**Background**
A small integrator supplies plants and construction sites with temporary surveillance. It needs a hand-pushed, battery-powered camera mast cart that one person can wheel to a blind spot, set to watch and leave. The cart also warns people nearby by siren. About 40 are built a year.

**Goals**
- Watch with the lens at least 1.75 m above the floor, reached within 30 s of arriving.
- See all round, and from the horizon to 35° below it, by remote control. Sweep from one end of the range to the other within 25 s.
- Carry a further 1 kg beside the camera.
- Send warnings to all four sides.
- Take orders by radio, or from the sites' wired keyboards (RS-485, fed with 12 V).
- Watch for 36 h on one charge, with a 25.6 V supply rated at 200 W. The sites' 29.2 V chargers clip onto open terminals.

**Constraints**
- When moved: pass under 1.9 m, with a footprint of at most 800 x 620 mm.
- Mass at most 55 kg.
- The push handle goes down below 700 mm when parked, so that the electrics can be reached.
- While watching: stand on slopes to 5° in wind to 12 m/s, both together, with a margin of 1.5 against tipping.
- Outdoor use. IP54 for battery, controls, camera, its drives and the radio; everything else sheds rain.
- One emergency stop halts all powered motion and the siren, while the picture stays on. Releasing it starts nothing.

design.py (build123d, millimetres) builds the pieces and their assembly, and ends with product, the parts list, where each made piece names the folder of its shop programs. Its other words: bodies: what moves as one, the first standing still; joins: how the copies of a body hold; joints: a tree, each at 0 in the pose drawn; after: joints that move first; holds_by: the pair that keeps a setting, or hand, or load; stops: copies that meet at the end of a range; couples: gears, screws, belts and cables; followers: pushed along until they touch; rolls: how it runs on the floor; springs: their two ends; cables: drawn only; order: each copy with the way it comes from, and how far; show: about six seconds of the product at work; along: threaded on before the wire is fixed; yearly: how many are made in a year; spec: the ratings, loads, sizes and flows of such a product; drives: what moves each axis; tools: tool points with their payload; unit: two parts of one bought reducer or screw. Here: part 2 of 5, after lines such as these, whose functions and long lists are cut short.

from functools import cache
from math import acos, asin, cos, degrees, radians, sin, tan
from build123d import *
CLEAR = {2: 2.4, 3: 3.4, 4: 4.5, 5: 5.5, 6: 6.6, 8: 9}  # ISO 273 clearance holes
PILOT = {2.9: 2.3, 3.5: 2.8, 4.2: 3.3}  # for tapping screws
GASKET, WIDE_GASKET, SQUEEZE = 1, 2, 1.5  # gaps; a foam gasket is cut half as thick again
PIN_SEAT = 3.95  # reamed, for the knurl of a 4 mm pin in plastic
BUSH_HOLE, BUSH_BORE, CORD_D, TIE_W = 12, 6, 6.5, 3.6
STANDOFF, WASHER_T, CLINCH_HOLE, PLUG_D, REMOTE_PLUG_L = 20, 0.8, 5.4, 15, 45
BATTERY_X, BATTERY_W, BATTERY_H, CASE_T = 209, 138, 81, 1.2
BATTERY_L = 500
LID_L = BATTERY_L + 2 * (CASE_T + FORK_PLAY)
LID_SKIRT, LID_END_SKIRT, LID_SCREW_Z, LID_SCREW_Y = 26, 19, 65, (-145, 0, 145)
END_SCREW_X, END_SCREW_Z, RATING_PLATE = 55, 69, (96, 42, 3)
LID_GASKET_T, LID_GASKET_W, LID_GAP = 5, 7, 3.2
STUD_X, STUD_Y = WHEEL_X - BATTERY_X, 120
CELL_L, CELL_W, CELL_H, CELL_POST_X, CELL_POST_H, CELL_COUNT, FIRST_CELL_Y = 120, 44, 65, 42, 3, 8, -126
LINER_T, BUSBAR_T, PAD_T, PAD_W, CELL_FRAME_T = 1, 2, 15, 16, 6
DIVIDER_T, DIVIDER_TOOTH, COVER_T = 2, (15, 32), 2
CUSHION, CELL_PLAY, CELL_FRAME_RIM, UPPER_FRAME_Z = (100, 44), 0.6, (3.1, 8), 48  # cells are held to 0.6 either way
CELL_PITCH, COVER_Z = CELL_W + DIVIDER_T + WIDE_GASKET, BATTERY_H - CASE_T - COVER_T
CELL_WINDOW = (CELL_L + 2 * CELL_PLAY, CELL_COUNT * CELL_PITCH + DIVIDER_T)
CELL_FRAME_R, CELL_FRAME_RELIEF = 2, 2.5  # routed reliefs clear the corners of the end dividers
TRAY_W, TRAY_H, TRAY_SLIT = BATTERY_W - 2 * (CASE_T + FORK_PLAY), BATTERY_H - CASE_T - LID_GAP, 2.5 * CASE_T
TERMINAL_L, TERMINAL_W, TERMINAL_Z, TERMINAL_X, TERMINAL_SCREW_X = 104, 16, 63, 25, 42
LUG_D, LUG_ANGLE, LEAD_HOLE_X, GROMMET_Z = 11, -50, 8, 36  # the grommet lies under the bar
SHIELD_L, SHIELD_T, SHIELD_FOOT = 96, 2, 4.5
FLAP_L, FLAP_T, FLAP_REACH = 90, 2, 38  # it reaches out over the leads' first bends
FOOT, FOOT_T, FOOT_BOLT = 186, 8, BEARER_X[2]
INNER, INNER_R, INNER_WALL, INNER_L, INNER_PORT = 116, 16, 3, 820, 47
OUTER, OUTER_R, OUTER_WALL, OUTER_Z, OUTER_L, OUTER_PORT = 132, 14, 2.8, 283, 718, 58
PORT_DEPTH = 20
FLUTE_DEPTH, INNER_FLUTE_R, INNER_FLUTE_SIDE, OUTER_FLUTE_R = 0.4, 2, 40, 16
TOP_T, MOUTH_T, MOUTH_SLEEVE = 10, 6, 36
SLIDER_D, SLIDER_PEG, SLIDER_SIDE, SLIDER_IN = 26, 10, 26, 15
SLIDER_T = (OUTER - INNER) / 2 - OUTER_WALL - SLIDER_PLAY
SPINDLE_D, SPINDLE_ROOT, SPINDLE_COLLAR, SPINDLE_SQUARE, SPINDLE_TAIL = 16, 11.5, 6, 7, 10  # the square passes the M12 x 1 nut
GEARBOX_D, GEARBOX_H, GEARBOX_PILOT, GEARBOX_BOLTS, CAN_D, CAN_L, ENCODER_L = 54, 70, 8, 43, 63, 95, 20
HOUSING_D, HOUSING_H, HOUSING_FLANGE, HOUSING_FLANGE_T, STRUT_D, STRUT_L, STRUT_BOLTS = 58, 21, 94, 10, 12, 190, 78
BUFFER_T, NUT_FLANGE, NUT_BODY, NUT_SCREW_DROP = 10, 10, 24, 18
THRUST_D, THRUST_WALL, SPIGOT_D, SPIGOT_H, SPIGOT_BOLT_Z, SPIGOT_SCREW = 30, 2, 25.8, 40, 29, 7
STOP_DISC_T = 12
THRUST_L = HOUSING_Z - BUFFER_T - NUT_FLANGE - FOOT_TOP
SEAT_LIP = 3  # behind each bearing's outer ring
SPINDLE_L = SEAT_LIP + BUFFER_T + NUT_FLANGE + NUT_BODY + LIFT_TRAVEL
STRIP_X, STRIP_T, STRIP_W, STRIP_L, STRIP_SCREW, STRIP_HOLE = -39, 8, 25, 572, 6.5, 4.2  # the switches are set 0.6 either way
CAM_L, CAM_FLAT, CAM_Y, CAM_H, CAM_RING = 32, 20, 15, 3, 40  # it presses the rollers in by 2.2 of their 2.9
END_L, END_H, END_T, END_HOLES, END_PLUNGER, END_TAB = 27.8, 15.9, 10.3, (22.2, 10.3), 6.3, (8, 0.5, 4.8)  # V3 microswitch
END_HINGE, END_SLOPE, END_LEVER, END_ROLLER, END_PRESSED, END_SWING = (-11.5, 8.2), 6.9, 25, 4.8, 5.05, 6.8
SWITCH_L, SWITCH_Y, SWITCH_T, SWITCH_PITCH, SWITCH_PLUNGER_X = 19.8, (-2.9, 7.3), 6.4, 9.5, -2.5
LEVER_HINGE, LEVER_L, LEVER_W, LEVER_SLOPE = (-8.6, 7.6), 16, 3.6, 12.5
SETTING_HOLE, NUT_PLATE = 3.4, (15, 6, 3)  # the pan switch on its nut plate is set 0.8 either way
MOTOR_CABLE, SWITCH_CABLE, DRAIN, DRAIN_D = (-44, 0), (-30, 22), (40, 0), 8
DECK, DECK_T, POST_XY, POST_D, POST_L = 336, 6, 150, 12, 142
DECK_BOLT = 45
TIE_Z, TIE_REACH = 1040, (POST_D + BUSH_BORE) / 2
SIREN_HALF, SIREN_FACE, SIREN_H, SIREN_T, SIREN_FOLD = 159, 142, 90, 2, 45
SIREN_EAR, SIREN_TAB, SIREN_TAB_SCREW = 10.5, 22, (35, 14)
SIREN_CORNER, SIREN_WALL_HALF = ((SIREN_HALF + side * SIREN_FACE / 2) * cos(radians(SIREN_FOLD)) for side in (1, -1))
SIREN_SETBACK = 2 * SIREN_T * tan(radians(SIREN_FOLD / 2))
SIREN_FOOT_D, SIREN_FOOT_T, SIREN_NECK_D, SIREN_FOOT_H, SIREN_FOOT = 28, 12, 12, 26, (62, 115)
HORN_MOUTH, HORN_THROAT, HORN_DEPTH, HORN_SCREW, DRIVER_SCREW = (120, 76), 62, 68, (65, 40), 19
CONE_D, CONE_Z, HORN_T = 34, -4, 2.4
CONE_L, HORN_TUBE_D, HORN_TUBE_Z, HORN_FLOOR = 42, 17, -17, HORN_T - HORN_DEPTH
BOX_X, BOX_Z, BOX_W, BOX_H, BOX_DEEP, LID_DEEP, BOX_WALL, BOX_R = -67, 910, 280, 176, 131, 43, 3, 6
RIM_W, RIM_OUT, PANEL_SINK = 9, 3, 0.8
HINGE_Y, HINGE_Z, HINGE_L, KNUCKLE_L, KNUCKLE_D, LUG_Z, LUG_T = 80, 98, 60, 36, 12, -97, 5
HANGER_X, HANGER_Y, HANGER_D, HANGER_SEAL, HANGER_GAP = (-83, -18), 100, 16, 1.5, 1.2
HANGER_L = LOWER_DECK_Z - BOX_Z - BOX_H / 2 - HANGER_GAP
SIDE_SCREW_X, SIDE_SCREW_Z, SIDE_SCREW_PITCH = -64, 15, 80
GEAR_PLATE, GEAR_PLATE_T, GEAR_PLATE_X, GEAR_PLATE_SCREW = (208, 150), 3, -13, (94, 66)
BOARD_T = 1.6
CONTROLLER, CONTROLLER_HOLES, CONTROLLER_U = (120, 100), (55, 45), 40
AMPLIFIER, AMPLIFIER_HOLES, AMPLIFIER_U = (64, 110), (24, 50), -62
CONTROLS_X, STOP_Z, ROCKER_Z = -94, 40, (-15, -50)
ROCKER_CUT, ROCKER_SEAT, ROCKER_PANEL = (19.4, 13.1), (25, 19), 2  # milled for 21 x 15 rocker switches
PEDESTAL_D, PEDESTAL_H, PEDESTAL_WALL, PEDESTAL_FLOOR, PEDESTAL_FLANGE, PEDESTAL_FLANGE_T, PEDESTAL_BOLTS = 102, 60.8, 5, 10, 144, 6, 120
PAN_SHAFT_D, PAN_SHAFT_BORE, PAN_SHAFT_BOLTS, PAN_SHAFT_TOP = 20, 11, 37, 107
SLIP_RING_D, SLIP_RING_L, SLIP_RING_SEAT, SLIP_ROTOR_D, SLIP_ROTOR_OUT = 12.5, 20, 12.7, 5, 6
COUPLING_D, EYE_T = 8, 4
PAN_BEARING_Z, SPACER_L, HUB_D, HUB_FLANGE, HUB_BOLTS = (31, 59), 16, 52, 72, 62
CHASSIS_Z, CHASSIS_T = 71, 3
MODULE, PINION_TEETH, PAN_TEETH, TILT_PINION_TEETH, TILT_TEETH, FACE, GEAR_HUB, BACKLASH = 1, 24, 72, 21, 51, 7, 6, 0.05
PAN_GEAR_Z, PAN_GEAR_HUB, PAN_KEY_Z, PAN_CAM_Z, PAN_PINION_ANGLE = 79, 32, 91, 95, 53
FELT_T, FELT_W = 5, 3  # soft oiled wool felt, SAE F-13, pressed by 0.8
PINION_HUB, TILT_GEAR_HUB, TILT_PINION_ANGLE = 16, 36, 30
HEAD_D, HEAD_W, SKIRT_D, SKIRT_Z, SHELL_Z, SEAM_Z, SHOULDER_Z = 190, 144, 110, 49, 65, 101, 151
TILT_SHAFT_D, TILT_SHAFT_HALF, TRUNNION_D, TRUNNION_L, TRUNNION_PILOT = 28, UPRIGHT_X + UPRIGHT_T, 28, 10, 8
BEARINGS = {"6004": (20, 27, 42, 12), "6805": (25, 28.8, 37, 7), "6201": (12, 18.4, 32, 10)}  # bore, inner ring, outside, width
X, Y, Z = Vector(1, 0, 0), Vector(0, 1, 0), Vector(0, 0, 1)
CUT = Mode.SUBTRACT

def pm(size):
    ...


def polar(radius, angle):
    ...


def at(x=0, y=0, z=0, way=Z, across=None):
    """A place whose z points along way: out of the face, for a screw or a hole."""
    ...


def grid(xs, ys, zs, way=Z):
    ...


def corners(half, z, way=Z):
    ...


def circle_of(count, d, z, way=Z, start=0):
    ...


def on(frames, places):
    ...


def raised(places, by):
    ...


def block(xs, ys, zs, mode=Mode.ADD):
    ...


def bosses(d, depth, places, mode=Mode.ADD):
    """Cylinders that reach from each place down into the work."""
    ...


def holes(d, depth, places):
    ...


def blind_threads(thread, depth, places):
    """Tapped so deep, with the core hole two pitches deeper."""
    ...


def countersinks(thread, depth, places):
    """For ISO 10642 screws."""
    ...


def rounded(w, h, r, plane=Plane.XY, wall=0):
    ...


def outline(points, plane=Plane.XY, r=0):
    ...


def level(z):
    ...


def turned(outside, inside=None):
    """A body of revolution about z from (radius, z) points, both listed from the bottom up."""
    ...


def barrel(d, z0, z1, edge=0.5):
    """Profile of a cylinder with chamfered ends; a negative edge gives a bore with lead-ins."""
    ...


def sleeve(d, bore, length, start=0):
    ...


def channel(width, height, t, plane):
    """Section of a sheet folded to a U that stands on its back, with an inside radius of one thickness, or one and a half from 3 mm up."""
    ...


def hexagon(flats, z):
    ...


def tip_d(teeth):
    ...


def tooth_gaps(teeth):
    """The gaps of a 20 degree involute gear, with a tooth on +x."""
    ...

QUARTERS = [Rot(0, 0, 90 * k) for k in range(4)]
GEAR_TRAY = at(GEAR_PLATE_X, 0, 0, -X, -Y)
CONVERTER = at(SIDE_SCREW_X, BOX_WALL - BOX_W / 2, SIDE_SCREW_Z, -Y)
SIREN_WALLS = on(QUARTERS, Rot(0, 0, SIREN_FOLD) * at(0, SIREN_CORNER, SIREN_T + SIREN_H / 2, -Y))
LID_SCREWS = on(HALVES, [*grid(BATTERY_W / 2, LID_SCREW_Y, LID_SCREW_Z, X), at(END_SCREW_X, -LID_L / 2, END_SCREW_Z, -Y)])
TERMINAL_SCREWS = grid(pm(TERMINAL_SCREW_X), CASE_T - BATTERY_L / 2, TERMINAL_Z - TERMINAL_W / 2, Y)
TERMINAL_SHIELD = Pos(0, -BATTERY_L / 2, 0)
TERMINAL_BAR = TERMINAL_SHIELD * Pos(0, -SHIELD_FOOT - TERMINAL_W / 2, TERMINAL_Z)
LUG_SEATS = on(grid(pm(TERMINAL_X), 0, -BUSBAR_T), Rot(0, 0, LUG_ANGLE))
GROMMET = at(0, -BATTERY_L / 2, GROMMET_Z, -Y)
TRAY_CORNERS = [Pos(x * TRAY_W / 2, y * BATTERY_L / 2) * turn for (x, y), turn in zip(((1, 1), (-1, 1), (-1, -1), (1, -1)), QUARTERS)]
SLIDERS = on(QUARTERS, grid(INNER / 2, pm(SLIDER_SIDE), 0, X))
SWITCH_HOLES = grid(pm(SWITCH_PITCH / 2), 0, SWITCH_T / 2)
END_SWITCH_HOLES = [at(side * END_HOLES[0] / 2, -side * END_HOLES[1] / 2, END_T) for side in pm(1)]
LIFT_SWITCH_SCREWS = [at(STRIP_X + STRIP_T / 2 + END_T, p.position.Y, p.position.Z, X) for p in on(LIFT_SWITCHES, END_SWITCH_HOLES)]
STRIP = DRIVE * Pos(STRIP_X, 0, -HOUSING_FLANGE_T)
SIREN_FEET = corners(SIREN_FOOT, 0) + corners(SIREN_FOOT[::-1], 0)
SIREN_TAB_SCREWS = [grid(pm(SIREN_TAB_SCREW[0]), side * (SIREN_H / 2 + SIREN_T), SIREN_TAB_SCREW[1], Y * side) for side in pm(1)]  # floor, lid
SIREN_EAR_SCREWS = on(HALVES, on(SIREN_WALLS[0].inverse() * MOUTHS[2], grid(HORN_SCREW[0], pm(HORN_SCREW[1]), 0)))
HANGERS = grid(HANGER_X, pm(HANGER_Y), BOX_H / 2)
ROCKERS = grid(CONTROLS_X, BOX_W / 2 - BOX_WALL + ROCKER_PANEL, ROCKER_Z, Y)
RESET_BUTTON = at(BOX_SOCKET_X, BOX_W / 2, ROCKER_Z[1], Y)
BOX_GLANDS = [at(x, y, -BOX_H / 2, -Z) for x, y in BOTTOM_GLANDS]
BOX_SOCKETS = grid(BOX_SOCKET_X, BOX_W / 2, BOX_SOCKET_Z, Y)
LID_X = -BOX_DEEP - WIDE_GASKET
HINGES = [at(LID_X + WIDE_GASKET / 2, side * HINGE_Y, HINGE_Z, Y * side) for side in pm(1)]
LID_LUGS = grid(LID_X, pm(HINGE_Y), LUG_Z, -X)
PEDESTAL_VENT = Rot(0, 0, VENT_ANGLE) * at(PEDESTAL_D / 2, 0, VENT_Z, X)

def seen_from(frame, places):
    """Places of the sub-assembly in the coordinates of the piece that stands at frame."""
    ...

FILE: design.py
def make_battery_tray():
    with BuildPart() as tray:
        extrude(channel(TRAY_W, TRAY_H, CASE_T, Plane.XZ), BATTERY_L / 2 - TRAY_SLIT, both=True)
        extrude(channel(BATTERY_L, TRAY_H, CASE_T, Plane.YZ), TRAY_W / 2 - TRAY_SLIT, both=True)
        holes(5, CASE_T, corners((STUD_X, STUD_Y), CASE_T))
        holes(CLINCH_HOLE, 5, LID_SCREWS)
        holes(4, CASE_T, TERMINAL_SCREWS)
        holes(BUSH_HOLE, CASE_T, GROMMET)
    return tray.part


def make_corner_seal():
    """The bead of sealant that closes a corner of the tray."""
    lap = -TRAY_SLIT - 1.5
    with BuildPart() as bead:
        extrude(outline([(lap, lap), (-CASE_T / 2, lap), (-CASE_T / 2, -TRAY_SLIT + 0.5), (-TRAY_SLIT + 0.5, -CASE_T / 2), (lap, -CASE_T / 2)]), TRAY_H)
        with Locations(TRAY_CORNERS[0].inverse()):
            add(make_battery_tray(), mode=CUT)
    return bead.part


def make_battery_lid():
    """A screwed skirt on all four sides keeps it flat on its gasket."""
    with BuildPart() as lid:
        extrude(channel(BATTERY_W, LID_SKIRT, CASE_T, Plane.XZ), LID_L / 2 - TRAY_SLIT, both=True)
        extrude(channel(LID_L, LID_END_SKIRT, CASE_T, Plane.YZ), BATTERY_W / 2 - TRAY_SLIT, both=True)
        holes(5, CASE_T, seen_from(at(0, 0, BATTERY_H, -Z), LID_SCREWS))
    return lid.part


def slab(w, h, t, r=2):
    with BuildPart() as part:
        extrude(rounded(w, h, r), t)
    return part.part


def make_battery_liner():
    return slab(CELL_L + 6, BATTERY_L - 10, LINER_T)


def make_battery_gasket():
    with BuildPart() as gasket:
        extrude(rounded(BATTERY_W - 2 * CASE_T, LID_L - 2 * CASE_T, 2, wall=LID_GASKET_W), LID_GASKET_T)
    return gasket.part


def make_terminal_cover():
    return slab(CELL_L, BATTERY_L - 16, COVER_T)


def make_cell_divider():
    """Insulates two cells; its shoulders carry the upper frame, and its teeth the lid when that is trodden on."""
    with BuildPart() as divider:
        block(pm(CELL_L / 2), (0, CELL_H), (0, DIVIDER_T))
        block(pm(CELL_L / 2 + CELL_FRAME_RIM[0]), (CELL_FRAME_T + 0.5, UPPER_FRAME_Z), (0, DIVIDER_T))
        for side in pm(1):
            block([side * x for x in DIVIDER_TOOTH], (CELL_H, COVER_Z - CASE_T - LINER_T - 0.3), (0, DIVIDER_T))
    return divider.part


def make_cell_frame():
    """Two of them band the stack and take the thrust of its cushions, so that the busbars don't."""
    width, length = CELL_WINDOW
    with BuildPart() as frame:
        with BuildSketch():
            RectangleRounded(width + 2 * CELL_FRAME_RIM[0], length + 2 * CELL_FRAME_RIM[1], CELL_FRAME_R)
            Rectangle(width, length, mode=CUT)
            with GridLocations(width - 2 * CELL_FRAME_RELIEF, length, 2, 2):
                Circle(CELL_FRAME_RELIEF, mode=CUT)
        extrude(amount=CELL_FRAME_T)
    return frame.part


def make_cell_cushion():
    """Soft foam beside each cell takes up its tolerance and its swelling."""
    return slab(*CUSHION, SQUEEZE * WIDE_GASKET)


def make_cell_pad():
    return slab(PAD_W, CELL_COUNT * CELL_PITCH, PAD_T)


def make_rating_plate():
    return slab(*RATING_PLATE)


def make_cell():
    posts = grid(pm(CELL_POST_X), 0, CELL_H + CELL_POST_H)
    with BuildPart() as cell:
        extrude(rounded(CELL_L, CELL_W, 3), CELL_H)
        bosses(14, CELL_POST_H, posts)
        holes(5, 8, posts)
    return cell.part


def make_busbar():
    with BuildPart() as bar:
        with BuildSketch():
            RectangleRounded(16, CELL_PITCH + 16, 3)
            with GridLocations(0, CELL_PITCH, 1, 2):
                SlotOverall(7, CLEAR[5], 90, mode=CUT)
        extrude(amount=BUSBAR_T)
    return bar.part


def make_cable_lug():
    with BuildPart() as lug:
        bosses(LUG_D, BUSBAR_T, at(0, 0, BUSBAR_T))
        block(pm(2.5), (-12, 0), (0, BUSBAR_T))
        bosses(5.2, 9, at(0, -8, 2.7, Y))
        holes(4, 7, at(0, -17, 2.7, -Y))
        holes(5.3, BUSBAR_T, at(0, 0, BUSBAR_T))
    return lug.part


def make_battery_manager():
    with BuildPart() as unit:
        extrude(rounded(76, 60, 2), 5)
        for x in pm(18):
            block((x - 16, x + 16), pm(24), (5, 12))
    return unit.part


def make_fuse_holder():
    with BuildPart() as holder:
        extrude(rounded(16, 36, 3), 20)
        block(pm(3), pm(10), (20, 28))
    return holder.part


def make_terminal_bar():
    """Each lug lies in a keyhole pocket, so that a tug on its lead can't swing it round."""
    with BuildPart() as bar:
        block(pm(TERMINAL_L / 2), pm(TERMINAL_W / 2), (-TERMINAL_W, 0))
        fillet(bar.edges().filter_by(Axis.X).group_by(Axis.Y)[0], 2)
        holes(LUG_D + 0.6, BUSBAR_T, raised(LUG_SEATS, BUSBAR_T))
        with Locations(*LUG_SEATS):
            Box(5.8, 2 * TERMINAL_W, BUSBAR_T, align=(Align.CENTER, Align.MAX, Align.MIN), mode=CUT)
        holes(6, 10, LUG_SEATS)  # M5 inserts
        holes(5, TERMINAL_W, grid(pm(LEAD_HOLE_X), 0, 0))  # the pack's leads come up here
        holes(PILOT[3.5], 17, seen_from(TERMINAL_BAR, TERMINAL_SCREWS))
    return bar.part


def make_terminal_shield():
    """Insulating wall between the terminals and the steel case; the lid's skirt slides down behind it."""
    foot = TERMINAL_Z - TERMINAL_W
    with BuildPart() as shield:
        block(pm(SHIELD_L / 2), (-SHIELD_FOOT, SHIELD_T - SHIELD_FOOT), (foot, BATTERY_H))
        fillet(shield.edges().filter_by(Axis.Y).group_by(Axis.Z)[-1], 3)
        block(pm(SHIELD_L / 2), (-SHIELD_FOOT, 0), (foot, BATTERY_H - LID_END_SKIRT - 1))
        holes(4, CASE_T + SHIELD_FOOT, seen_from(TERMINAL_SHIELD, TERMINAL_SCREWS))
    return shield.part


def make_terminal_flap():
    """Flexible hood over the bare terminal screws, drawn upside down; it is lifted for the charger's clips and springs back."""
    with BuildPart() as flap:
        extrude(channel(FLAP_REACH, BATTERY_H - TERMINAL_Z, FLAP_T, Plane.YZ), FLAP_L / 2, both=True)
    return flap.part


def make_grommet():
    with BuildPart() as grommet:
        turned([(7.5, -CASE_T - 1.5), (7.5, -CASE_T), (6, -CASE_T), (6, 0), (7.5, 0), (7.5, 1.5)])
        holes(4, CASE_T + 3, grid(pm(2.5), 0, 1.5))
    return grommet.part


# ---------------------------------------------------------------- lifting column
def tube_section(w, h, r, wall, port, boss, core):
    """An extruded tube with a screw port in each corner."""
    with BuildSketch() as room:
        RectangleRounded(w - 2 * wall, h - 2 * wall, r - wall)
        with Locations(*corners(port, 0)):
            Circle(boss / 2, mode=CUT)
        fillet([v for v in room.vertices() if any((Vector(v) - p.position).length < boss / 2 + 0.01 for p in corners(port, 0))], 1)
    with BuildSketch() as section:
        RectangleRounded(w, h, r)
        add(room.sketch, mode=CUT)
        with Locations(*corners(port, 0)):
            Circle(core / 2, mode=CUT)
    return section.sketch


def inner_section():
    with BuildSketch() as section:
        add(tube_section(INNER, INNER, INNER_R, INNER_WALL, INNER_PORT, 14, 6.8))
        with Locations(*on(QUARTERS, grid(INNER / 2 + INNER_FLUTE_R - FLUTE_DEPTH, pm(INNER_FLUTE_SIDE), 0))):
            Circle(INNER_FLUTE_R, mode=CUT)  # fine flutes beside the sliders' tracks
    return section.sketch


def outer_section():
    with BuildSketch() as section:
        add(tube_section(OUTER, OUTER, OUTER_R, OUTER_WALL, OUTER_PORT, 10, 4.2))
        with Locations(*on(QUARTERS, grid(OUTER / 2 + OUTER_FLUTE_R - FLUTE_DEPTH, pm(SLIDER_SIDE), 0))):
            Circle(OUTER_FLUTE_R, mode=CUT)  # shallow flutes along each face
    return section.sketch


def make_inner_tube():
    with BuildPart() as tube:
        extrude(inner_section(), INNER_L)
        holes(8, PORT_DEPTH, corners(INNER_PORT, 0, -Z))
        holes(SLIDER_PEG, INNER_WALL, on(Pos(0, 0, INNER_L - SLIDER_IN), SLIDERS))
    return tube.part


def make_outer_tube():
    with BuildPart() as tube:
        extrude(outer_section(), OUTER_L)
        holes(5, PORT_DEPTH, corners(OUTER_PORT, 0, -Z) + corners(OUTER_PORT, OUTER_L))
    return tube.part


def make_foot_flange():
    with BuildPart() as flange:
        extrude(rounded(FOOT, FOOT, 6), FOOT_T)
        countersinks(8, FOOT_T, corners(FOOT_BOLT, FOOT_T) + corners(INNER_PORT, 0, -Z))
        countersinks(5, FOOT_T, grid(pm(SPIGOT_SCREW), 0, 0, -Z))
        holes(DRAIN_D, FOOT_T, at(*DRAIN, FOOT_T))
    return flange.part


def make_top_plate():
    with BuildPart() as plate:
        extrude(rounded(OUTER + 4, OUTER + 4, 10), TOP_T)
        countersinks(5, TOP_T, corners(OUTER_PORT, TOP_T) + circle_of(3, STRUT_BOLTS, TOP_T))
        holes(8, TOP_T, corners(DECK_BOLT, TOP_T))
        holes(17, TOP_T, at(*MOTOR_CABLE, TOP_T))
    return plate.part


def make_column_collar():
    """Wipes the inner tube; its four tongues hold the lower sliders between the tubes."""
    with BuildPart() as collar:
        extrude(rounded(OUTER + 3, OUTER + 3, OUTER_R - 1), -MOUTH_T)
        chamfer(collar.edges().group_by(Axis.Z)[-1], 1)
        extrude(rounded(INNER + 1.4, INNER + 1.4, INNER_R), -MOUTH_T, mode=CUT)
        with PolarLocations(INNER / 2 + 2.7, 4):
            Box(4, 2 * SLIDER_SIDE + SLIDER_D + 10, MOUTH_SLEEVE, align=(Align.CENTER, Align.CENTER, Align.MIN))
        holes(SLIDER_D, SLIDER_T, on(Pos(0, 0, SLIDER_IN), raised(SLIDERS, SLIDER_T)))
        countersinks(5, MOUTH_T, corners(OUTER_PORT, -MOUTH_T, -Z))
    return collar.part


LOWER_SLIDER_PROFILE = barrel(SLIDER_D + 0.08, 0, SLIDER_T)
UPPER_SLIDER_PROFILE = [*barrel(SLIDER_PEG + 0.08, -INNER_WALL, 0)[:2], (SLIDER_PEG / 2 + 0.04, 0), (SLIDER_D / 2, 0), *barrel(SLIDER_D, 0, SLIDER_T)[2:]]


def lathe_piece(outside, inside=None):
    with BuildPart() as part:
        turned(outside, inside)
    return part.part


def make_lower_slider():
    return lathe_piece(LOWER_SLIDER_PROFILE)


def make_upper_slider():
    return lathe_piece(UPPER_SLIDER_PROFILE)


def make_thrust_tube():
    with BuildPart() as tube:
        add(sleeve(THRUST_D, THRUST_D - 2 * THRUST_WALL, THRUST_L))
        holes(CLEAR[6], 2 * THRUST_D, at(0, THRUST_D, SPIGOT_BOLT_Z, Y))
        holes(CLEAR[4], 2 * THRUST_D, at(0, THRUST_D, THRUST_L - NUT_SCREW_DROP, Y))
    return tube.part


SPIGOT_PROFILE = barrel(SPIGOT_D, 0, SPIGOT_H, 1)


def make_foot_spigot():
    with BuildPart() as spigot:
        turned(SPIGOT_PROFILE)
        holes(CLEAR[6], 2 * THRUST_D, at(0, THRUST_D, SPIGOT_BOLT_Z, Y))
        blind_threads(5, 13, grid(pm(SPIGOT_SCREW), 0, 0, -Z))
    return spigot.part


def seat(bearing, z0, z1):
    """Bore for a bearing's outer ring: a lip at z0, open with a lead-in at z1."""
    r = BEARINGS[bearing][2] / 2
    return [(r - 2.5, z0), (r - 2.5, z0 + SEAT_LIP), (r, z0 + SEAT_LIP), (r, z1 - 0.5), (r + 0.5, z1)]


HOUSING_STEP = HOUSING_H - HOUSING_FLANGE_T
HOUSING_PROFILE = [*barrel(HOUSING_D, 0, HOUSING_STEP)[:2], (HOUSING_D / 2, HOUSING_STEP), *barrel(HOUSING_FLANGE, HOUSING_STEP, HOUSING_H)], seat("6201", 0, HOUSING_H)


def make_bearing_housing():
    with BuildPart() as housing:
        turned(*HOUSING_PROFILE)
        countersinks(5, HOUSING_H, circle_of(3, GEARBOX_BOLTS, 0, -Z))  # flush: this face lands on the buffer
        countersinks(5, HOUSING_FLANGE_T, circle_of(3, STRUT_BOLTS, HOUSING_STEP, -Z))
        countersinks(4, HOUSING_FLANGE_T, grid(STRIP_X, pm(STRIP_SCREW), HOUSING_H))
        holes(10, HOUSING_FLANGE_T, at(*SWITCH_CABLE, HOUSING_H))
    return housing.part


STRUT_PROFILE = barrel(STRUT_D, 0, STRUT_L)


def make_drive_strut():
    """Three carry the thrust from the bearing housing, past the motor, to the top plate."""
    with BuildPart() as strut:
        turned(STRUT_PROFILE)
        blind_threads(5, 12, [at(0, 0, 0, -Z), at(0, 0, STRUT_L)])
    return strut.part


def make_lift_motor():
    """Planetary gear, can and encoder in line with the spindle; origin on the mounting face."""
    top = GEARBOX_H + CAN_L
    with BuildPart() as motor:
        turned([(GEARBOX_D / 2, 0), (GEARBOX_D / 2, GEARBOX_H), *barrel(CAN_D, GEARBOX_H, top, 1), (GEARBOX_D / 2, top), *barrel(GEARBOX_D, top, top + ENCODER_L, 2)[2:]])
        add(sleeve(31.95, 27, GEARBOX_PILOT, -GEARBOX_PILOT))
        holes(20.1, 24, at(way=-Z))
        holes(5, 12, circle_of(3, GEARBOX_BOLTS, 0, -Z))
    return motor.part


def make_lift_motor_output():
    with BuildPart() as hub:
        bosses(20, 23.9, at(way=-Z))
        block(pm(SPINDLE_SQUARE / 2 + 0.02), pm(SPINDLE_SQUARE / 2 + 0.02), (0, 18), CUT)
    return hub.part


def make_spindle():
    """Tr16x8 lead screw; origin on the plain collar under its bearing."""
    journal, r, root, run_out = HOUSING_H - SEAT_LIP - 0.5, SPINDLE_D / 2, SPINDLE_ROOT / 2, -2 * SPINDLE_COLLAR
    with BuildPart() as spindle:
        turned([*barrel(SPINDLE_TAIL - 0.04, -SPINDLE_L - STOP_DISC_T, 0)[:2], (SPINDLE_TAIL / 2 - 0.02, -SPINDLE_L), *barrel(SPINDLE_D, -SPINDLE_L, 0)[:2],
                (r, run_out), (root, run_out + 2), (root, -SPINDLE_COLLAR - 1), (r, -SPINDLE_COLLAR), (r, 0), (6, 0), *barrel(12, 0, journal)[2:]])
        block(pm(SPINDLE_SQUARE / 2), pm(SPINDLE_SQUARE / 2), (journal, journal + 16))
        holes(4, 2 * SPINDLE_D, at(SPINDLE_D, 0, -SPINDLE_L - STOP_DISC_T / 2, X))
    return spindle.part


def make_spindle_nut():
    with BuildPart() as nut:
        turned([(SPIGOT_D / 2, -NUT_BODY), (SPIGOT_D / 2, 0), (18, 0), (18, NUT_FLANGE)], [(SPINDLE_D / 2 + 0.05, z) for z in (-NUT_BODY, NUT_FLANGE)])
        holes(4, 2 * THRUST_D, at(0, THRUST_D, -NUT_SCREW_DROP, Y))
    return nut.part


def make_buffer():
    return sleeve(40, SPINDLE_D + 4, BUFFER_T)


STOP_DISC_PROFILE = barrel(25, 0, STOP_DISC_T), [(SPINDLE_TAIL / 2, 0), (SPINDLE_TAIL / 2, STOP_DISC_T)]


def make_stop_disc():
    with BuildPart() as disc:
        turned(*STOP_DISC_PROFILE)
        holes(4, 2 * SPINDLE_D, at(SPINDLE_D, 0, STOP_DISC_T / 2, X))
    return disc.part


def make_switch_rail():
    with BuildPart() as rail:
        block(pm(STRIP_T / 2), pm(STRIP_W / 2), (-STRIP_L, 0))
        blind_threads(4, 11, grid(0, pm(STRIP_SCREW), 0))
        holes(STRIP_HOLE, END_T + STRIP_T, seen_from(STRIP, LIFT_SWITCH_SCREWS))
    return rail.part


def make_switch_nut_plate():
    length, width, t = NUT_PLATE
    with BuildPart() as plate:
        block(pm(length / 2), pm(width / 2), (0, t))
        holes(2, t, grid(pm(SWITCH_PITCH / 2), 0, t))
    return plate.part


def make_trip_cam():
    """Sits on the thrust tube, keyed by the heads of the nut's screws, and guides the switch rail right beside its cam."""
    half, face, side = CAM_L / 2, STRIP_X + STRIP_T / 2, -CAM_RING / 2 - 1.5
    with BuildPart() as cam:
        with BuildSketch():
            Circle(CAM_RING / 2)
            Polygon((0, -CAM_RING / 2), (0, CAM_RING / 2), (-18, 31), (STRIP_X - STRIP_T, 31), (STRIP_X - STRIP_T, -24), (-18, -24), align=None)
        extrude(amount=half, both=True)
        add(lathe_piece(barrel(THRUST_D + 0.3, -half, half, -0.6)), mode=CUT)
        block((face - STRIP_T - 0.3, face + 0.3), pm(STRIP_W / 2 + 0.2), pm(half), CUT)
        block((STRIP_X - STRIP_T, side), pm(10), pm(half), CUT)  # way for the switches and their nuts
        block((face + 2, side), (-CAM_Y - CAM_H, 26), pm(half), CUT)  # and for their rollers and leads
        extrude(outline([(-CAM_Y - CAM_H, -half), (-CAM_Y, -CAM_FLAT / 2), (-CAM_Y, CAM_FLAT / 2), (-CAM_Y - CAM_H, half)], Plane.YZ.offset(face + 2)), side - face - 2)
        holes(7.3, 2 * CAM_RING, at(0, CAM_RING, half - NUT_SCREW_DROP, Y))
    return cam.part


def make_end_switch():
    """It lies on z = 0, with the origin in the body's middle and the lever toward +y."""
    middle, (tab, t, wide) = END_T / 2, END_TAB
    with BuildPart() as case:
        extrude(rounded(END_L, END_H, 1), END_T)
        with Locations(*grid(END_HINGE[0], END_H / 2 + 0.2, (1.2, END_T - 1.2))):
            Box(3, 2, 2.4)  # ears for the lever's pin
        holes(1.6, END_T - 2, at(*END_HINGE, END_T - 1))
        holes(3.1, END_T, END_SWITCH_HOLES)
        holes(4, 6, at(END_PLUNGER, END_H / 2, middle, Y))
        with Locations((-9, -(END_H + tab) / 2, middle)):
            Box(t, tab, wide)
        with Locations(*grid((END_L + tab) / 2, (4.5, -1.5), middle)):
            Box(tab, t, wide)
    return case.part


def make_end_switch_lever():
    with BuildPart() as lever:
        with Locations(Pos(*END_HINGE, END_T / 2) * Rot(0, 0, END_SLOPE)):
            Cylinder(0.7, END_T - 2.2)
            block((0, END_LEVER), (0.4, 0.9), pm(2.2))
            block((END_LEVER - 1.5, END_LEVER + 1.5), (0.4, 4.4), pm(2.2))
            bosses(END_ROLLER, 3.2, at(END_LEVER, 1.2 + END_ROLLER / 2, 1.6))
        bosses(3, 4, at(END_PLUNGER, 10.9, END_T / 2, Y))  # the plunger follows the lever
    return lever.part


def make_limit_switch():
    """Subminiature microswitch; it lies on z = 0, with the origin between its holes and the lever toward +y."""
    top, middle = SWITCH_Y[1], SWITCH_T / 2
    with BuildPart() as case:
        block(pm(SWITCH_L / 2), SWITCH_Y, (0, SWITCH_T))
        chamfer(case.edges().filter_by(Axis.Z), 0.4)
        holes(2.35, SWITCH_T, raised(SWITCH_HOLES, middle))
        with Locations((SWITCH_PLUNGER_X, top - 1.4, middle)):
            Box(2.9, 2.8, 2.1, mode=CUT)  # the plunger's guide
        with Locations((*LEVER_HINGE, middle)):
            Cylinder(0.65, LEVER_W + 0.2, mode=CUT)
    return case.part


def make_switch_lever():
    under = LEVER_HINGE[1] + (SWITCH_PLUNGER_X - LEVER_HINGE[0]) * tan(radians(LEVER_SLOPE)) - 0.1
    with BuildPart() as lever:
        with Locations(Pos(*LEVER_HINGE, SWITCH_T / 2) * Rot(0, 0, LEVER_SLOPE)):
            Cylinder(0.6, LEVER_W)
            block((0, LEVER_L), pm(0.15), pm(LEVER_W / 2))
        bosses(2, under - SWITCH_Y[1] + 1, at(SWITCH_PLUNGER_X, under, SWITCH_T / 2, Y))  # the plunger follows the lever
    return lever.part


def make_switch_terminals():
    xs, foot = (-8, 0.8, 8), SWITCH_Y[0]
    with BuildPart() as tabs:
        with Locations(*grid(xs, foot - 3.2, SWITCH_T / 2)):
            Box(0.5, 6.4, 3.2)
        holes(1.6, SWITCH_L, at(SWITCH_L / 2, foot - 4.2, SWITCH_T / 2, X))
    return tabs.part


# ---------------------------------------------------------------- decks and siren
def make_lower_deck():
    with BuildPart() as deck:
        extrude(rounded(DECK, DECK, 8), DECK_T)
        holes(CLEAR[6], DECK_T, corners(POST_XY, DECK_T))
        holes(CLEAR[8], DECK_T, corners(DECK_BOLT, DECK_T))
        holes(5, DECK_T, raised(SIREN_FEET, DECK_T))
        holes(16, DECK_T, at(*MOTOR_CABLE, DECK_T))  # M16 x 1.5 gland
        countersinks(5, DECK_T, on(Pos(BOX_X, 0, DECK_T - BOX_H / 2), HANGERS))
    return deck.part


def make_upper_deck():
    with BuildPart() as deck:
        extrude(rounded(DECK, DECK, 8), DECK_T)
        holes(CLEAR[6], DECK_T, corners(POST_XY, DECK_T) + circle_of(4, PEDESTAL_BOLTS, DECK_T))
        holes(BUSH_HOLE, DECK_T, at(0, 0, DECK_T))
    return deck.part


def make_cable_bush():
    r = BUSH_HOLE / 2
    return lathe_piece([(r - 0.5, -DECK_T), (r, 1 - DECK_T), (r, 0), (r + 1.5, 0), (r + 1.5, 1.5)], [(BUSH_BORE / 2, -DECK_T), (BUSH_BORE / 2, 0), (r, 1.5)])


POST_PROFILE = barrel(POST_D, 0, POST_L)


def make_post():
    with BuildPart() as post:
        turned(POST_PROFILE)
        blind_threads(6, 12, [at(0, 0, 0, -Z), at(0, 0, POST_L)])
    return post.part


SIREN_FOOT_PROFILE = [*barrel(SIREN_FOOT_D, 0, SIREN_FOOT_T), (SIREN_NECK_D / 2, SIREN_FOOT_T), *barrel(SIREN_NECK_D, 0, SIREN_FOOT_H)[2:]], [(CLEAR[5] / 2, 0), (CLEAR[5] / 2, SIREN_FOOT_H)]


def make_siren_foot():
    return lathe_piece(*SIREN_FOOT_PROFILE)


def octagon():
    a, b = SIREN_HALF, SIREN_FACE / 2
    return outline([(a, -b), (a, b), (b, a), (-b, a), (-a, b), (-a, -b), (-b, -a), (b, -a)], r=2 * SIREN_T)


def make_siren_lid():
    with BuildPart() as lid:
        extrude(octagon(), SIREN_T)
        holes(CLEAR[4], SIREN_T, on(SIREN_WALLS, SIREN_TAB_SCREWS[0]))
    return lid.part


def make_siren_floor():
    with BuildPart() as floor:
        add(make_siren_lid())
        holes(CLEAR[5], SIREN_T, raised(SIREN_FEET, SIREN_T))
        holes(BUSH_HOLE, SIREN_T, at(0, 0, SIREN_T))
    return floor.part


def make_siren_housing():
    """One of four folded corner walls, drawn on its outer face: a horn is screwed to each ear, floor and lid to its tabs."""
    t, flat, root = SIREN_T, SIREN_WALL_HALF - SIREN_SETBACK, SIREN_H / 2 - 3 * SIREN_T
    fold = Axis((flat, 0, 2 * t), -Y)
    with BuildPart() as wall:
        revolve(outline([(-root, 0), (root, 0), (root, t), (-root, t)], Plane.YZ.offset(flat)), fold, SIREN_FOLD)
        with Locations(Pos(fold.position) * Rot(0, -SIREN_FOLD, 0) * Pos(0, 0, -2 * t)):
            Box(SIREN_EAR - SIREN_SETBACK, SIREN_H - 0.6, t, align=(Align.MIN, Align.CENTER, Align.MIN))
        mirror(about=Plane.YZ)
        block(pm(flat), pm(root), (0, t))
        extrude(channel(SIREN_H, SIREN_TAB, t, Plane.YZ), flat - t, both=True)
        holes(PILOT[3.5], t, SIREN_EAR_SCREWS)
        holes(PILOT[3.5], 2 * t, sum(SIREN_TAB_SCREWS, []))
    return wall.part


def horn_flare():
    with BuildPart() as flare:
        loft([rounded(*HORN_MOUTH, 7), rounded(HORN_THROAT, HORN_THROAT, 9, level(-HORN_DEPTH))])
    return flare.part

def make_horn():
    """Re-entrant horn: the sound runs up the centre tube, back inside the reflector and out through the flare."""
    (w, h), tube = HORN_MOUTH, HORN_TUBE_D / 2
    with BuildPart() as horn:
        extrude(rounded(SIREN_FACE - 2, SIREN_H + 2, 4), HORN_T)
        add(horn_flare())
        loft([rounded(w - 2, h - 4, 5, level(HORN_T)), rounded(HORN_THROAT - 2, HORN_THROAT - 4, 7, level(HORN_FLOOR))], mode=CUT)
        turned([(tube + 0.5, HORN_FLOOR), (tube, HORN_TUBE_Z)])
        fillet(horn.edges().filter_by_position(Axis.Z, HORN_FLOOR - 0.1, HORN_FLOOR + 0.1), 1)
        add(lathe_piece([(tube - 2.5, -HORN_DEPTH), (tube - 2, HORN_TUBE_Z)]), mode=CUT)
        holes(CLEAR[4], HORN_T, corners(DRIVER_SCREW, HORN_FLOOR))
        holes(4, HORN_T, corners(HORN_SCREW, HORN_T))
    return horn.part


def make_horn_reflector():
    r, mouth = CONE_D / 2, CONE_Z - CONE_L
    with BuildPart() as reflector:
        turned([(r, mouth), (r, CONE_Z - 2), (r - 2, CONE_Z), (0, CONE_Z)], [(r - 2, mouth), (r - 2, CONE_Z - 7), (r - 5, CONE_Z - 4), (0, CONE_Z - 4)])
        with Locations((0, 0, CONE_Z - 3)), PolarLocations(r - 6, 3, 90):  # three ribs that sit on the horn's tube
            Box(9, 2, 28, align=(Align.CENTER, Align.CENTER, Align.MAX))
        add(lathe_piece([(HORN_TUBE_D / 2 + 0.55, HORN_FLOOR), (HORN_TUBE_D / 2 + 0.05, HORN_TUBE_Z)]), mode=CUT)
        add(sleeve(26, 18, 2.5, CONE_Z - 2.5), mode=CUT)  # seat of the nose ring
    return reflector.part


def make_horn_driver():
    with BuildPart() as driver:
        turned([(28, -38), (31, -35), (31, -30), (35, -30), (35, -14), (31, -14), (31, -10), (34, -10), (34, 0)])
        holes(13, 8, at())
        holes(4, 8, corners(DRIVER_SCREW, 0))
    return driver.part


# ---------------------------------------------------------------- control box
def box_section(x, out=0, wall=0):
    return rounded(BOX_W + 2 * out, BOX_H + 2 * out, BOX_R + out, Plane.YZ.offset(x), wall)


def make_control_box():
    """A stock hinged enclosure, which its supplier drills and mills to this drawing."""
    top = BOX_H / 2
    with BuildPart() as box:
        extrude(box_section(0), -BOX_DEEP)
        extrude(box_section(-BOX_DEEP, RIM_OUT), RIM_W)
        extrude(rounded(BOX_DEEP - RIM_W - 10, BOX_H - 24, 3, Plane((-BOX_DEEP / 2 + 2, -BOX_W / 2, 0), X, Y)), PANEL_SINK, mode=CUT)
        bosses(KNUCKLE_D, HINGE_L, raised(HINGES, HINGE_L / 2))
        for y in pm(HINGE_Y):
            block((-BOX_DEEP, -BOX_DEEP + 26), (y - HINGE_L / 2, y + HINGE_L / 2), (top, HINGE_Z + 4))
            block((LID_X - 8, LID_X + 8), (y - KNUCKLE_L / 2 - 0.3, y + KNUCKLE_L / 2 + 0.3), (top + RIM_OUT, HINGE_Z + 8), CUT)
            block((LID_X, LID_X + 14), (y - 9, y + 9), (LUG_Z - 7, -top - RIM_OUT))
            block((-BOX_DEEP, LID_X + 14), (y - 9, y + 9), (LUG_Z, -top))
        extrude(box_section(-BOX_WALL, -BOX_WALL), -BOX_DEEP, mode=CUT)
        bosses(9, -GEAR_PLATE_X - 1, on(GEAR_TRAY, corners(GEAR_PLATE_SCREW, 0)))
        holes(PILOT[3.5], 11, on(GEAR_TRAY, corners(GEAR_PLATE_SCREW, 0)))
        holes(PIN_SEAT, HINGE_L / 2, raised(HINGES, HINGE_L / 2))
        holes(4.3, HINGE_L / 2, HINGES)
        holes(5, 11, LID_LUGS)  # moulded-in nuts
        holes(CLEAR[5], BOX_WALL, HANGERS)
        holes(CLEAR[4], BOX_WALL, on(CONVERTER, corners(SIDE_SCREW_PITCH / 2, BOX_WALL)))
        holes(16.3, BOX_WALL, [*BOX_GLANDS, *BOX_SOCKETS, RESET_BUTTON])  # M16 glands, sockets and button
        holes(22.3, BOX_WALL, at(CONTROLS_X, BOX_W / 2, STOP_Z, Y))  # IEC 60947 22 mm button
        for rocker in ROCKERS:
            extrude(rounded(*ROCKER_SEAT, 2, Plane(rocker)), BOX_WALL, mode=CUT)
            extrude(rounded(*ROCKER_CUT, 0.5, Plane(rocker)), -ROCKER_PANEL, mode=CUT)
    return box.part


def make_box_lid():
    top = BOX_H / 2
    with BuildPart() as lid:
        extrude(box_section(LID_X), -LID_DEEP)
        fillet(lid.edges().group_by(Axis.X)[0], 3)
        extrude(box_section(LID_X, RIM_OUT), -RIM_W)
        bosses(KNUCKLE_D, KNUCKLE_L, raised(HINGES, KNUCKLE_L / 2))
        for y in pm(HINGE_Y):
            extrude(outline([(LID_X, top), (LID_X, HINGE_Z + 4), (LID_X - 24, top + 7), (LID_X - 26, top)], Plane.XZ.offset(y)), KNUCKLE_L / 2, both=True)
            block((LID_X - LUG_T, LID_X), (y - 9, y + 9), (LUG_Z - 7, -top))
        extrude(box_section(LID_X, -BOX_WALL), BOX_WALL - LID_DEEP, mode=CUT)
        holes(4.3, KNUCKLE_L, raised(HINGES, KNUCKLE_L / 2))
        holes(CLEAR[5], LUG_T, raised(LID_LUGS, LUG_T))
    return lid.part


def make_box_gasket():
    with BuildPart() as gasket:
        extrude(rounded(BOX_W + 4, BOX_H + 4, BOX_R + 2, wall=BOX_WALL + 2), SQUEEZE * WIDE_GASKET)
    return gasket.part


BOX_HANGER_PROFILE = barrel(HANGER_D, 0, HANGER_L)


def make_box_hanger():
    with BuildPart() as hanger:
        turned(BOX_HANGER_PROFILE)
        holes(5, HANGER_L, at(0, 0, HANGER_L))
    return hanger.part


def make_mounting_plate():
    with BuildPart() as plate:
        extrude(rounded(*GEAR_PLATE, 4), GEAR_PLATE_T)
        holes(4.2, GEAR_PLATE_T, corners(GEAR_PLATE_SCREW, GEAR_PLATE_T))
        holes(3, GEAR_PLATE_T, on(Pos(CONTROLLER_U, 0), corners(CONTROLLER_HOLES, GEAR_PLATE_T)) + on(Pos(AMPLIFIER_U, 0), corners(AMPLIFIER_HOLES, GEAR_PLATE_T)))
    return plate.part


def bare_board(size, hole_places, r=2):
    with BuildPart() as board:
        extrude(rounded(*size, r), BOARD_T)
        holes(3.2, BOARD_T, raised(hole_places, BOARD_T))
    return board.part


def make_controller_board():
    return bare_board(CONTROLLER, corners(CONTROLLER_HOLES, 0))


def make_converter():
    with BuildPart() as unit:
        extrude(rounded(92, 92, 4), -22)
        with Locations((0, 0, -24)), GridLocations(10, 0, 9, 1):
            Box(3, 84, 6)
        holes(4, 8, corners(SIDE_SCREW_PITCH / 2, 0))
    return unit.part


def make_amplifier():
    with BuildPart() as unit:
        extrude(rounded(*AMPLIFIER, 3), 2)
        extrude(rounded(AMPLIFIER[0], AMPLIFIER[1] - 22, 3), 26)
        holes(CLEAR[3], 2, corners(AMPLIFIER_HOLES, 2))
    return unit.part


def make_stop_button():
    """The collar seats on the panel at z = 0."""
    with BuildPart() as body:
        turned([(11, -13), (11, 0), (14.75, 0), (14.75, 11)])
        fillet(body.edges().group_by(Axis.Z)[-1], 1.2)
        holes(18.3, 6, at(0, 0, 11))
    return body.part


def make_stop_button_head():
    with BuildPart() as head:
        turned([(9, 10.2), (9, 20), (20, 20), (20, 39)])
        fillet(head.edges().group_by(Axis.Z)[-1], 9.5)
    return head.part


def make_stop_button_nut():
    with BuildPart() as nut:
        add(sleeve(29, 22, 6, -8))
        holes(2.9, 8, circle_of(12, 29, 0))
    return nut.part


def make_stop_button_contacts():
    with BuildPart() as contacts:
        extrude(rounded(29.5, 29.5, 2, level(-13)), -6)
        for x in pm(5):
            block((x - 4.85, x + 4.85), pm(19), (-47, -19))
        with Locations(*corners((5, 19), -39)):
            Box(4.5, 12, 4.5, mode=CUT)  # the wires go in here
        holes(6.5, 1, corners((5, 14), -47, -Z))  # over the terminal screws
    return contacts.part


def make_rocker_switch():
    with BuildPart() as switch:
        block(pm(10.5), pm(7.5), (0, 2))
        block(pm(9.5), pm(6.35), (-11, 0))
        extrude(outline([(-8.3, 2), (8.3, 2), (8.3, 5.1), (-8.3, 3.1)], Plane.XZ), 5, both=True)
        for side in pm(1):  # spring clips that catch behind the wall
            block((side * 7.6, side * 8.7), pm(6.35), (-10, 0), CUT)
            extrude(outline([(side * 9.5, -8), (side * 10.2, -ROCKER_PANEL), (side * 9.5, -ROCKER_PANEL)], Plane.XZ), 3, both=True)
        for x in pm(3.5):
            block((x - 0.4, x + 0.4), pm(2.4), (-17.1, -11))
    return switch.part


def make_reset_button():
    """The head seats on the panel at z = 0."""
    with BuildPart() as button:
        turned([(7, -26), (7, -15), (8, -15), (8, 0), (9, 0), (9, 1.2), (8.2, 2), (6, 2), (6, 2.3)])
        with Locations(*grid(pm(4), 0, -29.5)):
            Box(0.5, 2.8, 7)
    return button.part


def make_remote_plug():
    """The live end of the lead has socket contacts, inside an M12 x 1 coupling nut."""
    r = PLUG_D / 2
    return lathe_piece([(4.5, 0), (5.5, 12), (r, 15), (r, REMOTE_PLUG_L)], [(0, 0), (0, REMOTE_PLUG_L - 1), (4, REMOTE_PLUG_L - 1), (4, REMOTE_PLUG_L - 8), (6, REMOTE_PLUG_L - 8), (6, REMOTE_PLUG_L)])


def make_remote_plug_cap():
    return lathe_piece([(6, -7), (6, 0), *barrel(PLUG_D - 1, 0, 7)], [(4.2, -7), (4.2, 0), (0, 0), (0, 7)])


def make_splice_sleeve():
    """Shrunk over the crimps that join the battery leads to the coiled cord."""
    return lathe_piece([(10, 0), (10, 14), (5, 26)], [(9, 0), (9, 14), (4, 26)])


def gland(thread, flats, height, bore):
    r = 0.56 * flats
    with BuildPart() as body:
        turned([(thread / 2, -8), (thread / 2, 0), (0.475 * thread, 3.5), (0.475 * thread, 5.5), (r, 5.5), (r, height - 6), (0.4 * flats, height)], [(bore / 2, -8), (bore / 2, height)])
        extrude(hexagon(flats, 0), 3.5)
        holes(bore, 4, at(0, 0, 4))
    return body.part


def make_box_gland():
    return gland(16, 19, 25, 9)


def make_elbow_gland():
    nose = at(0, 9, 13.5, Y)
    with BuildPart() as body:
        turned([(8, -8), (8, 3.5), (9, 3.5), (9, 20), (6, 23)])
        extrude(hexagon(19, 0), 3.5)
        with Locations(nose):
            add(lathe_piece([(7.5, -9), (7.5, 4), (10, 4), (10, 18), (7, 23)]))
        holes(8, 26, at(0, 0, -8, -Z))
        holes(8.2, 32, raised(nose, 23))
    return body.part


@cache
def make_panel_socket():
    with BuildPart() as socket:
        turned([(8, -8), (8, 3.5), (7, 3.5), (7, 14)])
        extrude(hexagon(19, 0), 3.5)
        holes(12, 8, at(0, 0, 14))
    return socket.part


def make_cable_plug(cable):
    """Drawn in its socket, whose panel lies at z = 0; the cable's cores run on to the contacts."""
    return lathe_piece([(6, 6), (6, 15), (PLUG_D / 2, 15), (PLUG_D / 2, 38), (6, 41), (5, 51)], [(cable / 2, 6), (cable / 2, 51)])


def make_cable_tie():
    """Drawn tight round a 12 mm post and the 6 mm cable on its +x side."""
    with BuildPart() as tie:
        with BuildSketch():
            for band, mode in ((1, Mode.ADD), (0, CUT)):
                (x, y), (u, v) = (polar(r + band, degrees(acos((POST_D - BUSH_BORE) / (POST_D + BUSH_BORE)))) for r in (POST_D / 2, BUSH_BORE / 2))
                Circle(POST_D / 2 + band, mode=mode)
                Polygon((x, -y), (TIE_REACH + u, -v), (TIE_REACH + u, v), (x, y), align=None, mode=mode)
                with Locations((TIE_REACH, 0)):
                    Circle(BUSH_BORE / 2 + band, mode=mode)
        extrude(amount=TIE_W / 2, both=True)
        block(pm(2.5), (POST_D / 2 + 0.3, POST_D / 2 + 4.5), pm(2.8))
    return tie.part


def make_cord_tie():
    """Drawn round the two strands that close the supply cord's spare loop."""
    with BuildPart() as tie:
        with BuildSketch():
            SlotCenterToCenter(CORD_D, CORD_D + 2, 90)
            SlotCenterToCenter(CORD_D, CORD_D, 90, mode=CUT)
        extrude(amount=TIE_W / 2, both=True)
        block((CORD_D / 2 + 0.3, CORD_D / 2 + 4.5), pm(2.5), pm(2.8))
    return tie.part


@cache
def make_small_gland():
    return gland(10, 12, 17, 5.5)


@cache
def thin_nut(thread, flats, height):
    with BuildPart() as nut:
        extrude(hexagon(flats, 0), height)
        holes(thread, height, at(0, 0, height))
    return nut.part


# ---------------------------------------------------------------- pan joint
PEDESTAL_PROFILE = (
    [*barrel(PEDESTAL_FLANGE, 0, PEDESTAL_FLANGE_T), (PEDESTAL_D / 2 + 1, PEDESTAL_FLANGE_T), (PEDESTAL_D / 2, PEDESTAL_FLANGE_T + 1), *barrel(PEDESTAL_D, 0, PEDESTAL_H)[2:]],
    [(PAN_SHAFT_D / 2, 0), *barrel(PAN_SHAFT_D, 0, PEDESTAL_FLOOR, -0.5)[2:], (PEDESTAL_D / 2 - PEDESTAL_WALL, PEDESTAL_FLOOR), (PEDESTAL_D / 2 - PEDESTAL_WALL, PEDESTAL_H)])


def make_pedestal():
    with BuildPart() as pedestal:
        turned(*PEDESTAL_PROFILE)
        holes(CLEAR[6], PEDESTAL_FLANGE_T, circle_of(4, PEDESTAL_BOLTS, PEDESTAL_FLANGE_T))
        countersinks(5, PEDESTAL_FLOOR, circle_of(4, PAN_SHAFT_BOLTS, 0, -Z))
        holes(5, PEDESTAL_WALL + 1, PEDESTAL_VENT)
    return pedestal.part


def make_felt_seal():
    return sleeve(PEDESTAL_D - 2, PEDESTAL_D - 2 - 2 * FELT_W, FELT_T)


PAN_SHAFT_PROFILE = (
    [*barrel(PAN_SHAFT_D - 0.06, 5, PEDESTAL_FLOOR)[:2], (PAN_SHAFT_D / 2 - 0.03, PEDESTAL_FLOOR), *barrel(48, PEDESTAL_FLOOR, PEDESTAL_FLOOR + 10), (12.5, PEDESTAL_FLOOR + 10),
     (12.5, PAN_BEARING_Z[0]), (PAN_SHAFT_D / 2, PAN_BEARING_Z[0]), *barrel(PAN_SHAFT_D, 0, PAN_SHAFT_TOP, 1)[2:]],
    [(PAN_SHAFT_BORE / 2, 5), (PAN_SHAFT_BORE / 2, PAN_SHAFT_TOP)])


def make_pan_shaft():
    with BuildPart() as shaft:
        turned(*PAN_SHAFT_PROFILE)
        holes(5, 10, circle_of(4, PAN_SHAFT_BOLTS, PEDESTAL_FLOOR, -Z))
        holes(CLEAR[4], PAN_SHAFT_D, at(PAN_SHAFT_D, 0, PAN_KEY_Z, X))  # the gear's screw enters here as a key
        with Locations((0, 0, PAN_SHAFT_TOP - SLIP_RING_L)):  # the slip ring's seat ends in the drill's cone
            add(lathe_piece([(PAN_SHAFT_BORE / 2, -0.5), (SLIP_RING_SEAT / 2, 0), (SLIP_RING_SEAT / 2, SLIP_RING_L)]), mode=CUT)
    return shaft.part


def make_slip_ring():
    """Capsule in the top of the pan shaft, its face at z = 0."""
    r = SLIP_ROTOR_D / 2 + 0.05
    return lathe_piece(barrel(SLIP_RING_D, -SLIP_RING_L, 0, 0.3), [(0, -SLIP_RING_L), (0, 2 - SLIP_RING_L), (r, 2 - SLIP_RING_L), (r, 0)])


def make_slip_ring_rotor():
    return lathe_piece(barrel(SLIP_ROTOR_D, 2.05 - SLIP_RING_L, SLIP_ROTOR_OUT))


def make_rotor_coupling():
    """Soft, so that the shelf turns the rotor without pushing it off its axis."""
    return sleeve(COUPLING_D, SLIP_ROTOR_D, EYE_T)


HUB_Z = PAN_BEARING_Z[0] - SEAT_LIP
HUB_PROFILE = [*barrel(HUB_D, HUB_Z, SHELL_Z)[:2], (HUB_D / 2, SHELL_Z), *barrel(HUB_FLANGE, SHELL_Z, CHASSIS_Z)], seat("6004", HUB_Z, CHASSIS_Z)
INNER_SPACER_PROFILE = barrel(25, 0, SPACER_L, 0.3), [(10.1, 0), (10.1, SPACER_L)]
OUTER_SPACER_PROFILE = barrel(41.8, 0, SPACER_L, 0.3), [(18.5, 0), (18.5, SPACER_L)]


def make_pan_hub():
    with BuildPart() as hub:
        turned(*HUB_PROFILE)
        holes(4, CHASSIS_Z - SHELL_Z, circle_of(4, HUB_BOLTS, CHASSIS_Z))
    return hub.part


def make_inner_spacer():
    return lathe_piece(*INNER_SPACER_PROFILE)


def make_outer_spacer():
    return lathe_piece(*OUTER_SPACER_PROFILE)


def gear_blank(teeth, hub, hub_top):
    return [(tip_d(teeth) / 2, 0), (tip_d(teeth) / 2, FACE), (hub / 2, FACE), *barrel(hub, FACE, hub_top, 0.3)[2:]]


PAN_GEAR_SPAN = (CHASSIS_Z - PAN_GEAR_Z, PAN_CAM_Z - PAN_GEAR_Z)
PAN_GEAR_PROFILE = [(13, PAN_GEAR_SPAN[0]), (13, 0), *gear_blank(PAN_TEETH, PAN_GEAR_HUB, PAN_GEAR_SPAN[1])], [(PAN_SHAFT_D / 2 + 0.02, z) for z in PAN_GEAR_SPAN]
TILT_GEAR_PROFILE = gear_blank(TILT_TEETH, TILT_GEAR_HUB, FACE + GEAR_HUB), [(TILT_SHAFT_D / 2 + 0.02, 0), *barrel(TILT_SHAFT_D + 0.04, 0, FACE + GEAR_HUB, -0.5)[2:]]
PINION_PROFILE = gear_blank(PINION_TEETH, PINION_HUB, FACE + GEAR_HUB), [(3, 0), (3, FACE + GEAR_HUB)]
TILT_PINION_PROFILE = gear_blank(TILT_PINION_TEETH, PINION_HUB, FACE + GEAR_HUB), [(3, 0), (3, FACE + GEAR_HUB)]


def gear(profile, teeth, hole, hole_z, walls=1):
    with BuildPart() as wheel:
        turned(*profile)
        extrude(tooth_gaps(teeth), FACE, Z, mode=CUT)
        holes(hole, walls * tip_d(teeth), at(tip_d(teeth), 0, hole_z, X))
    return wheel.part
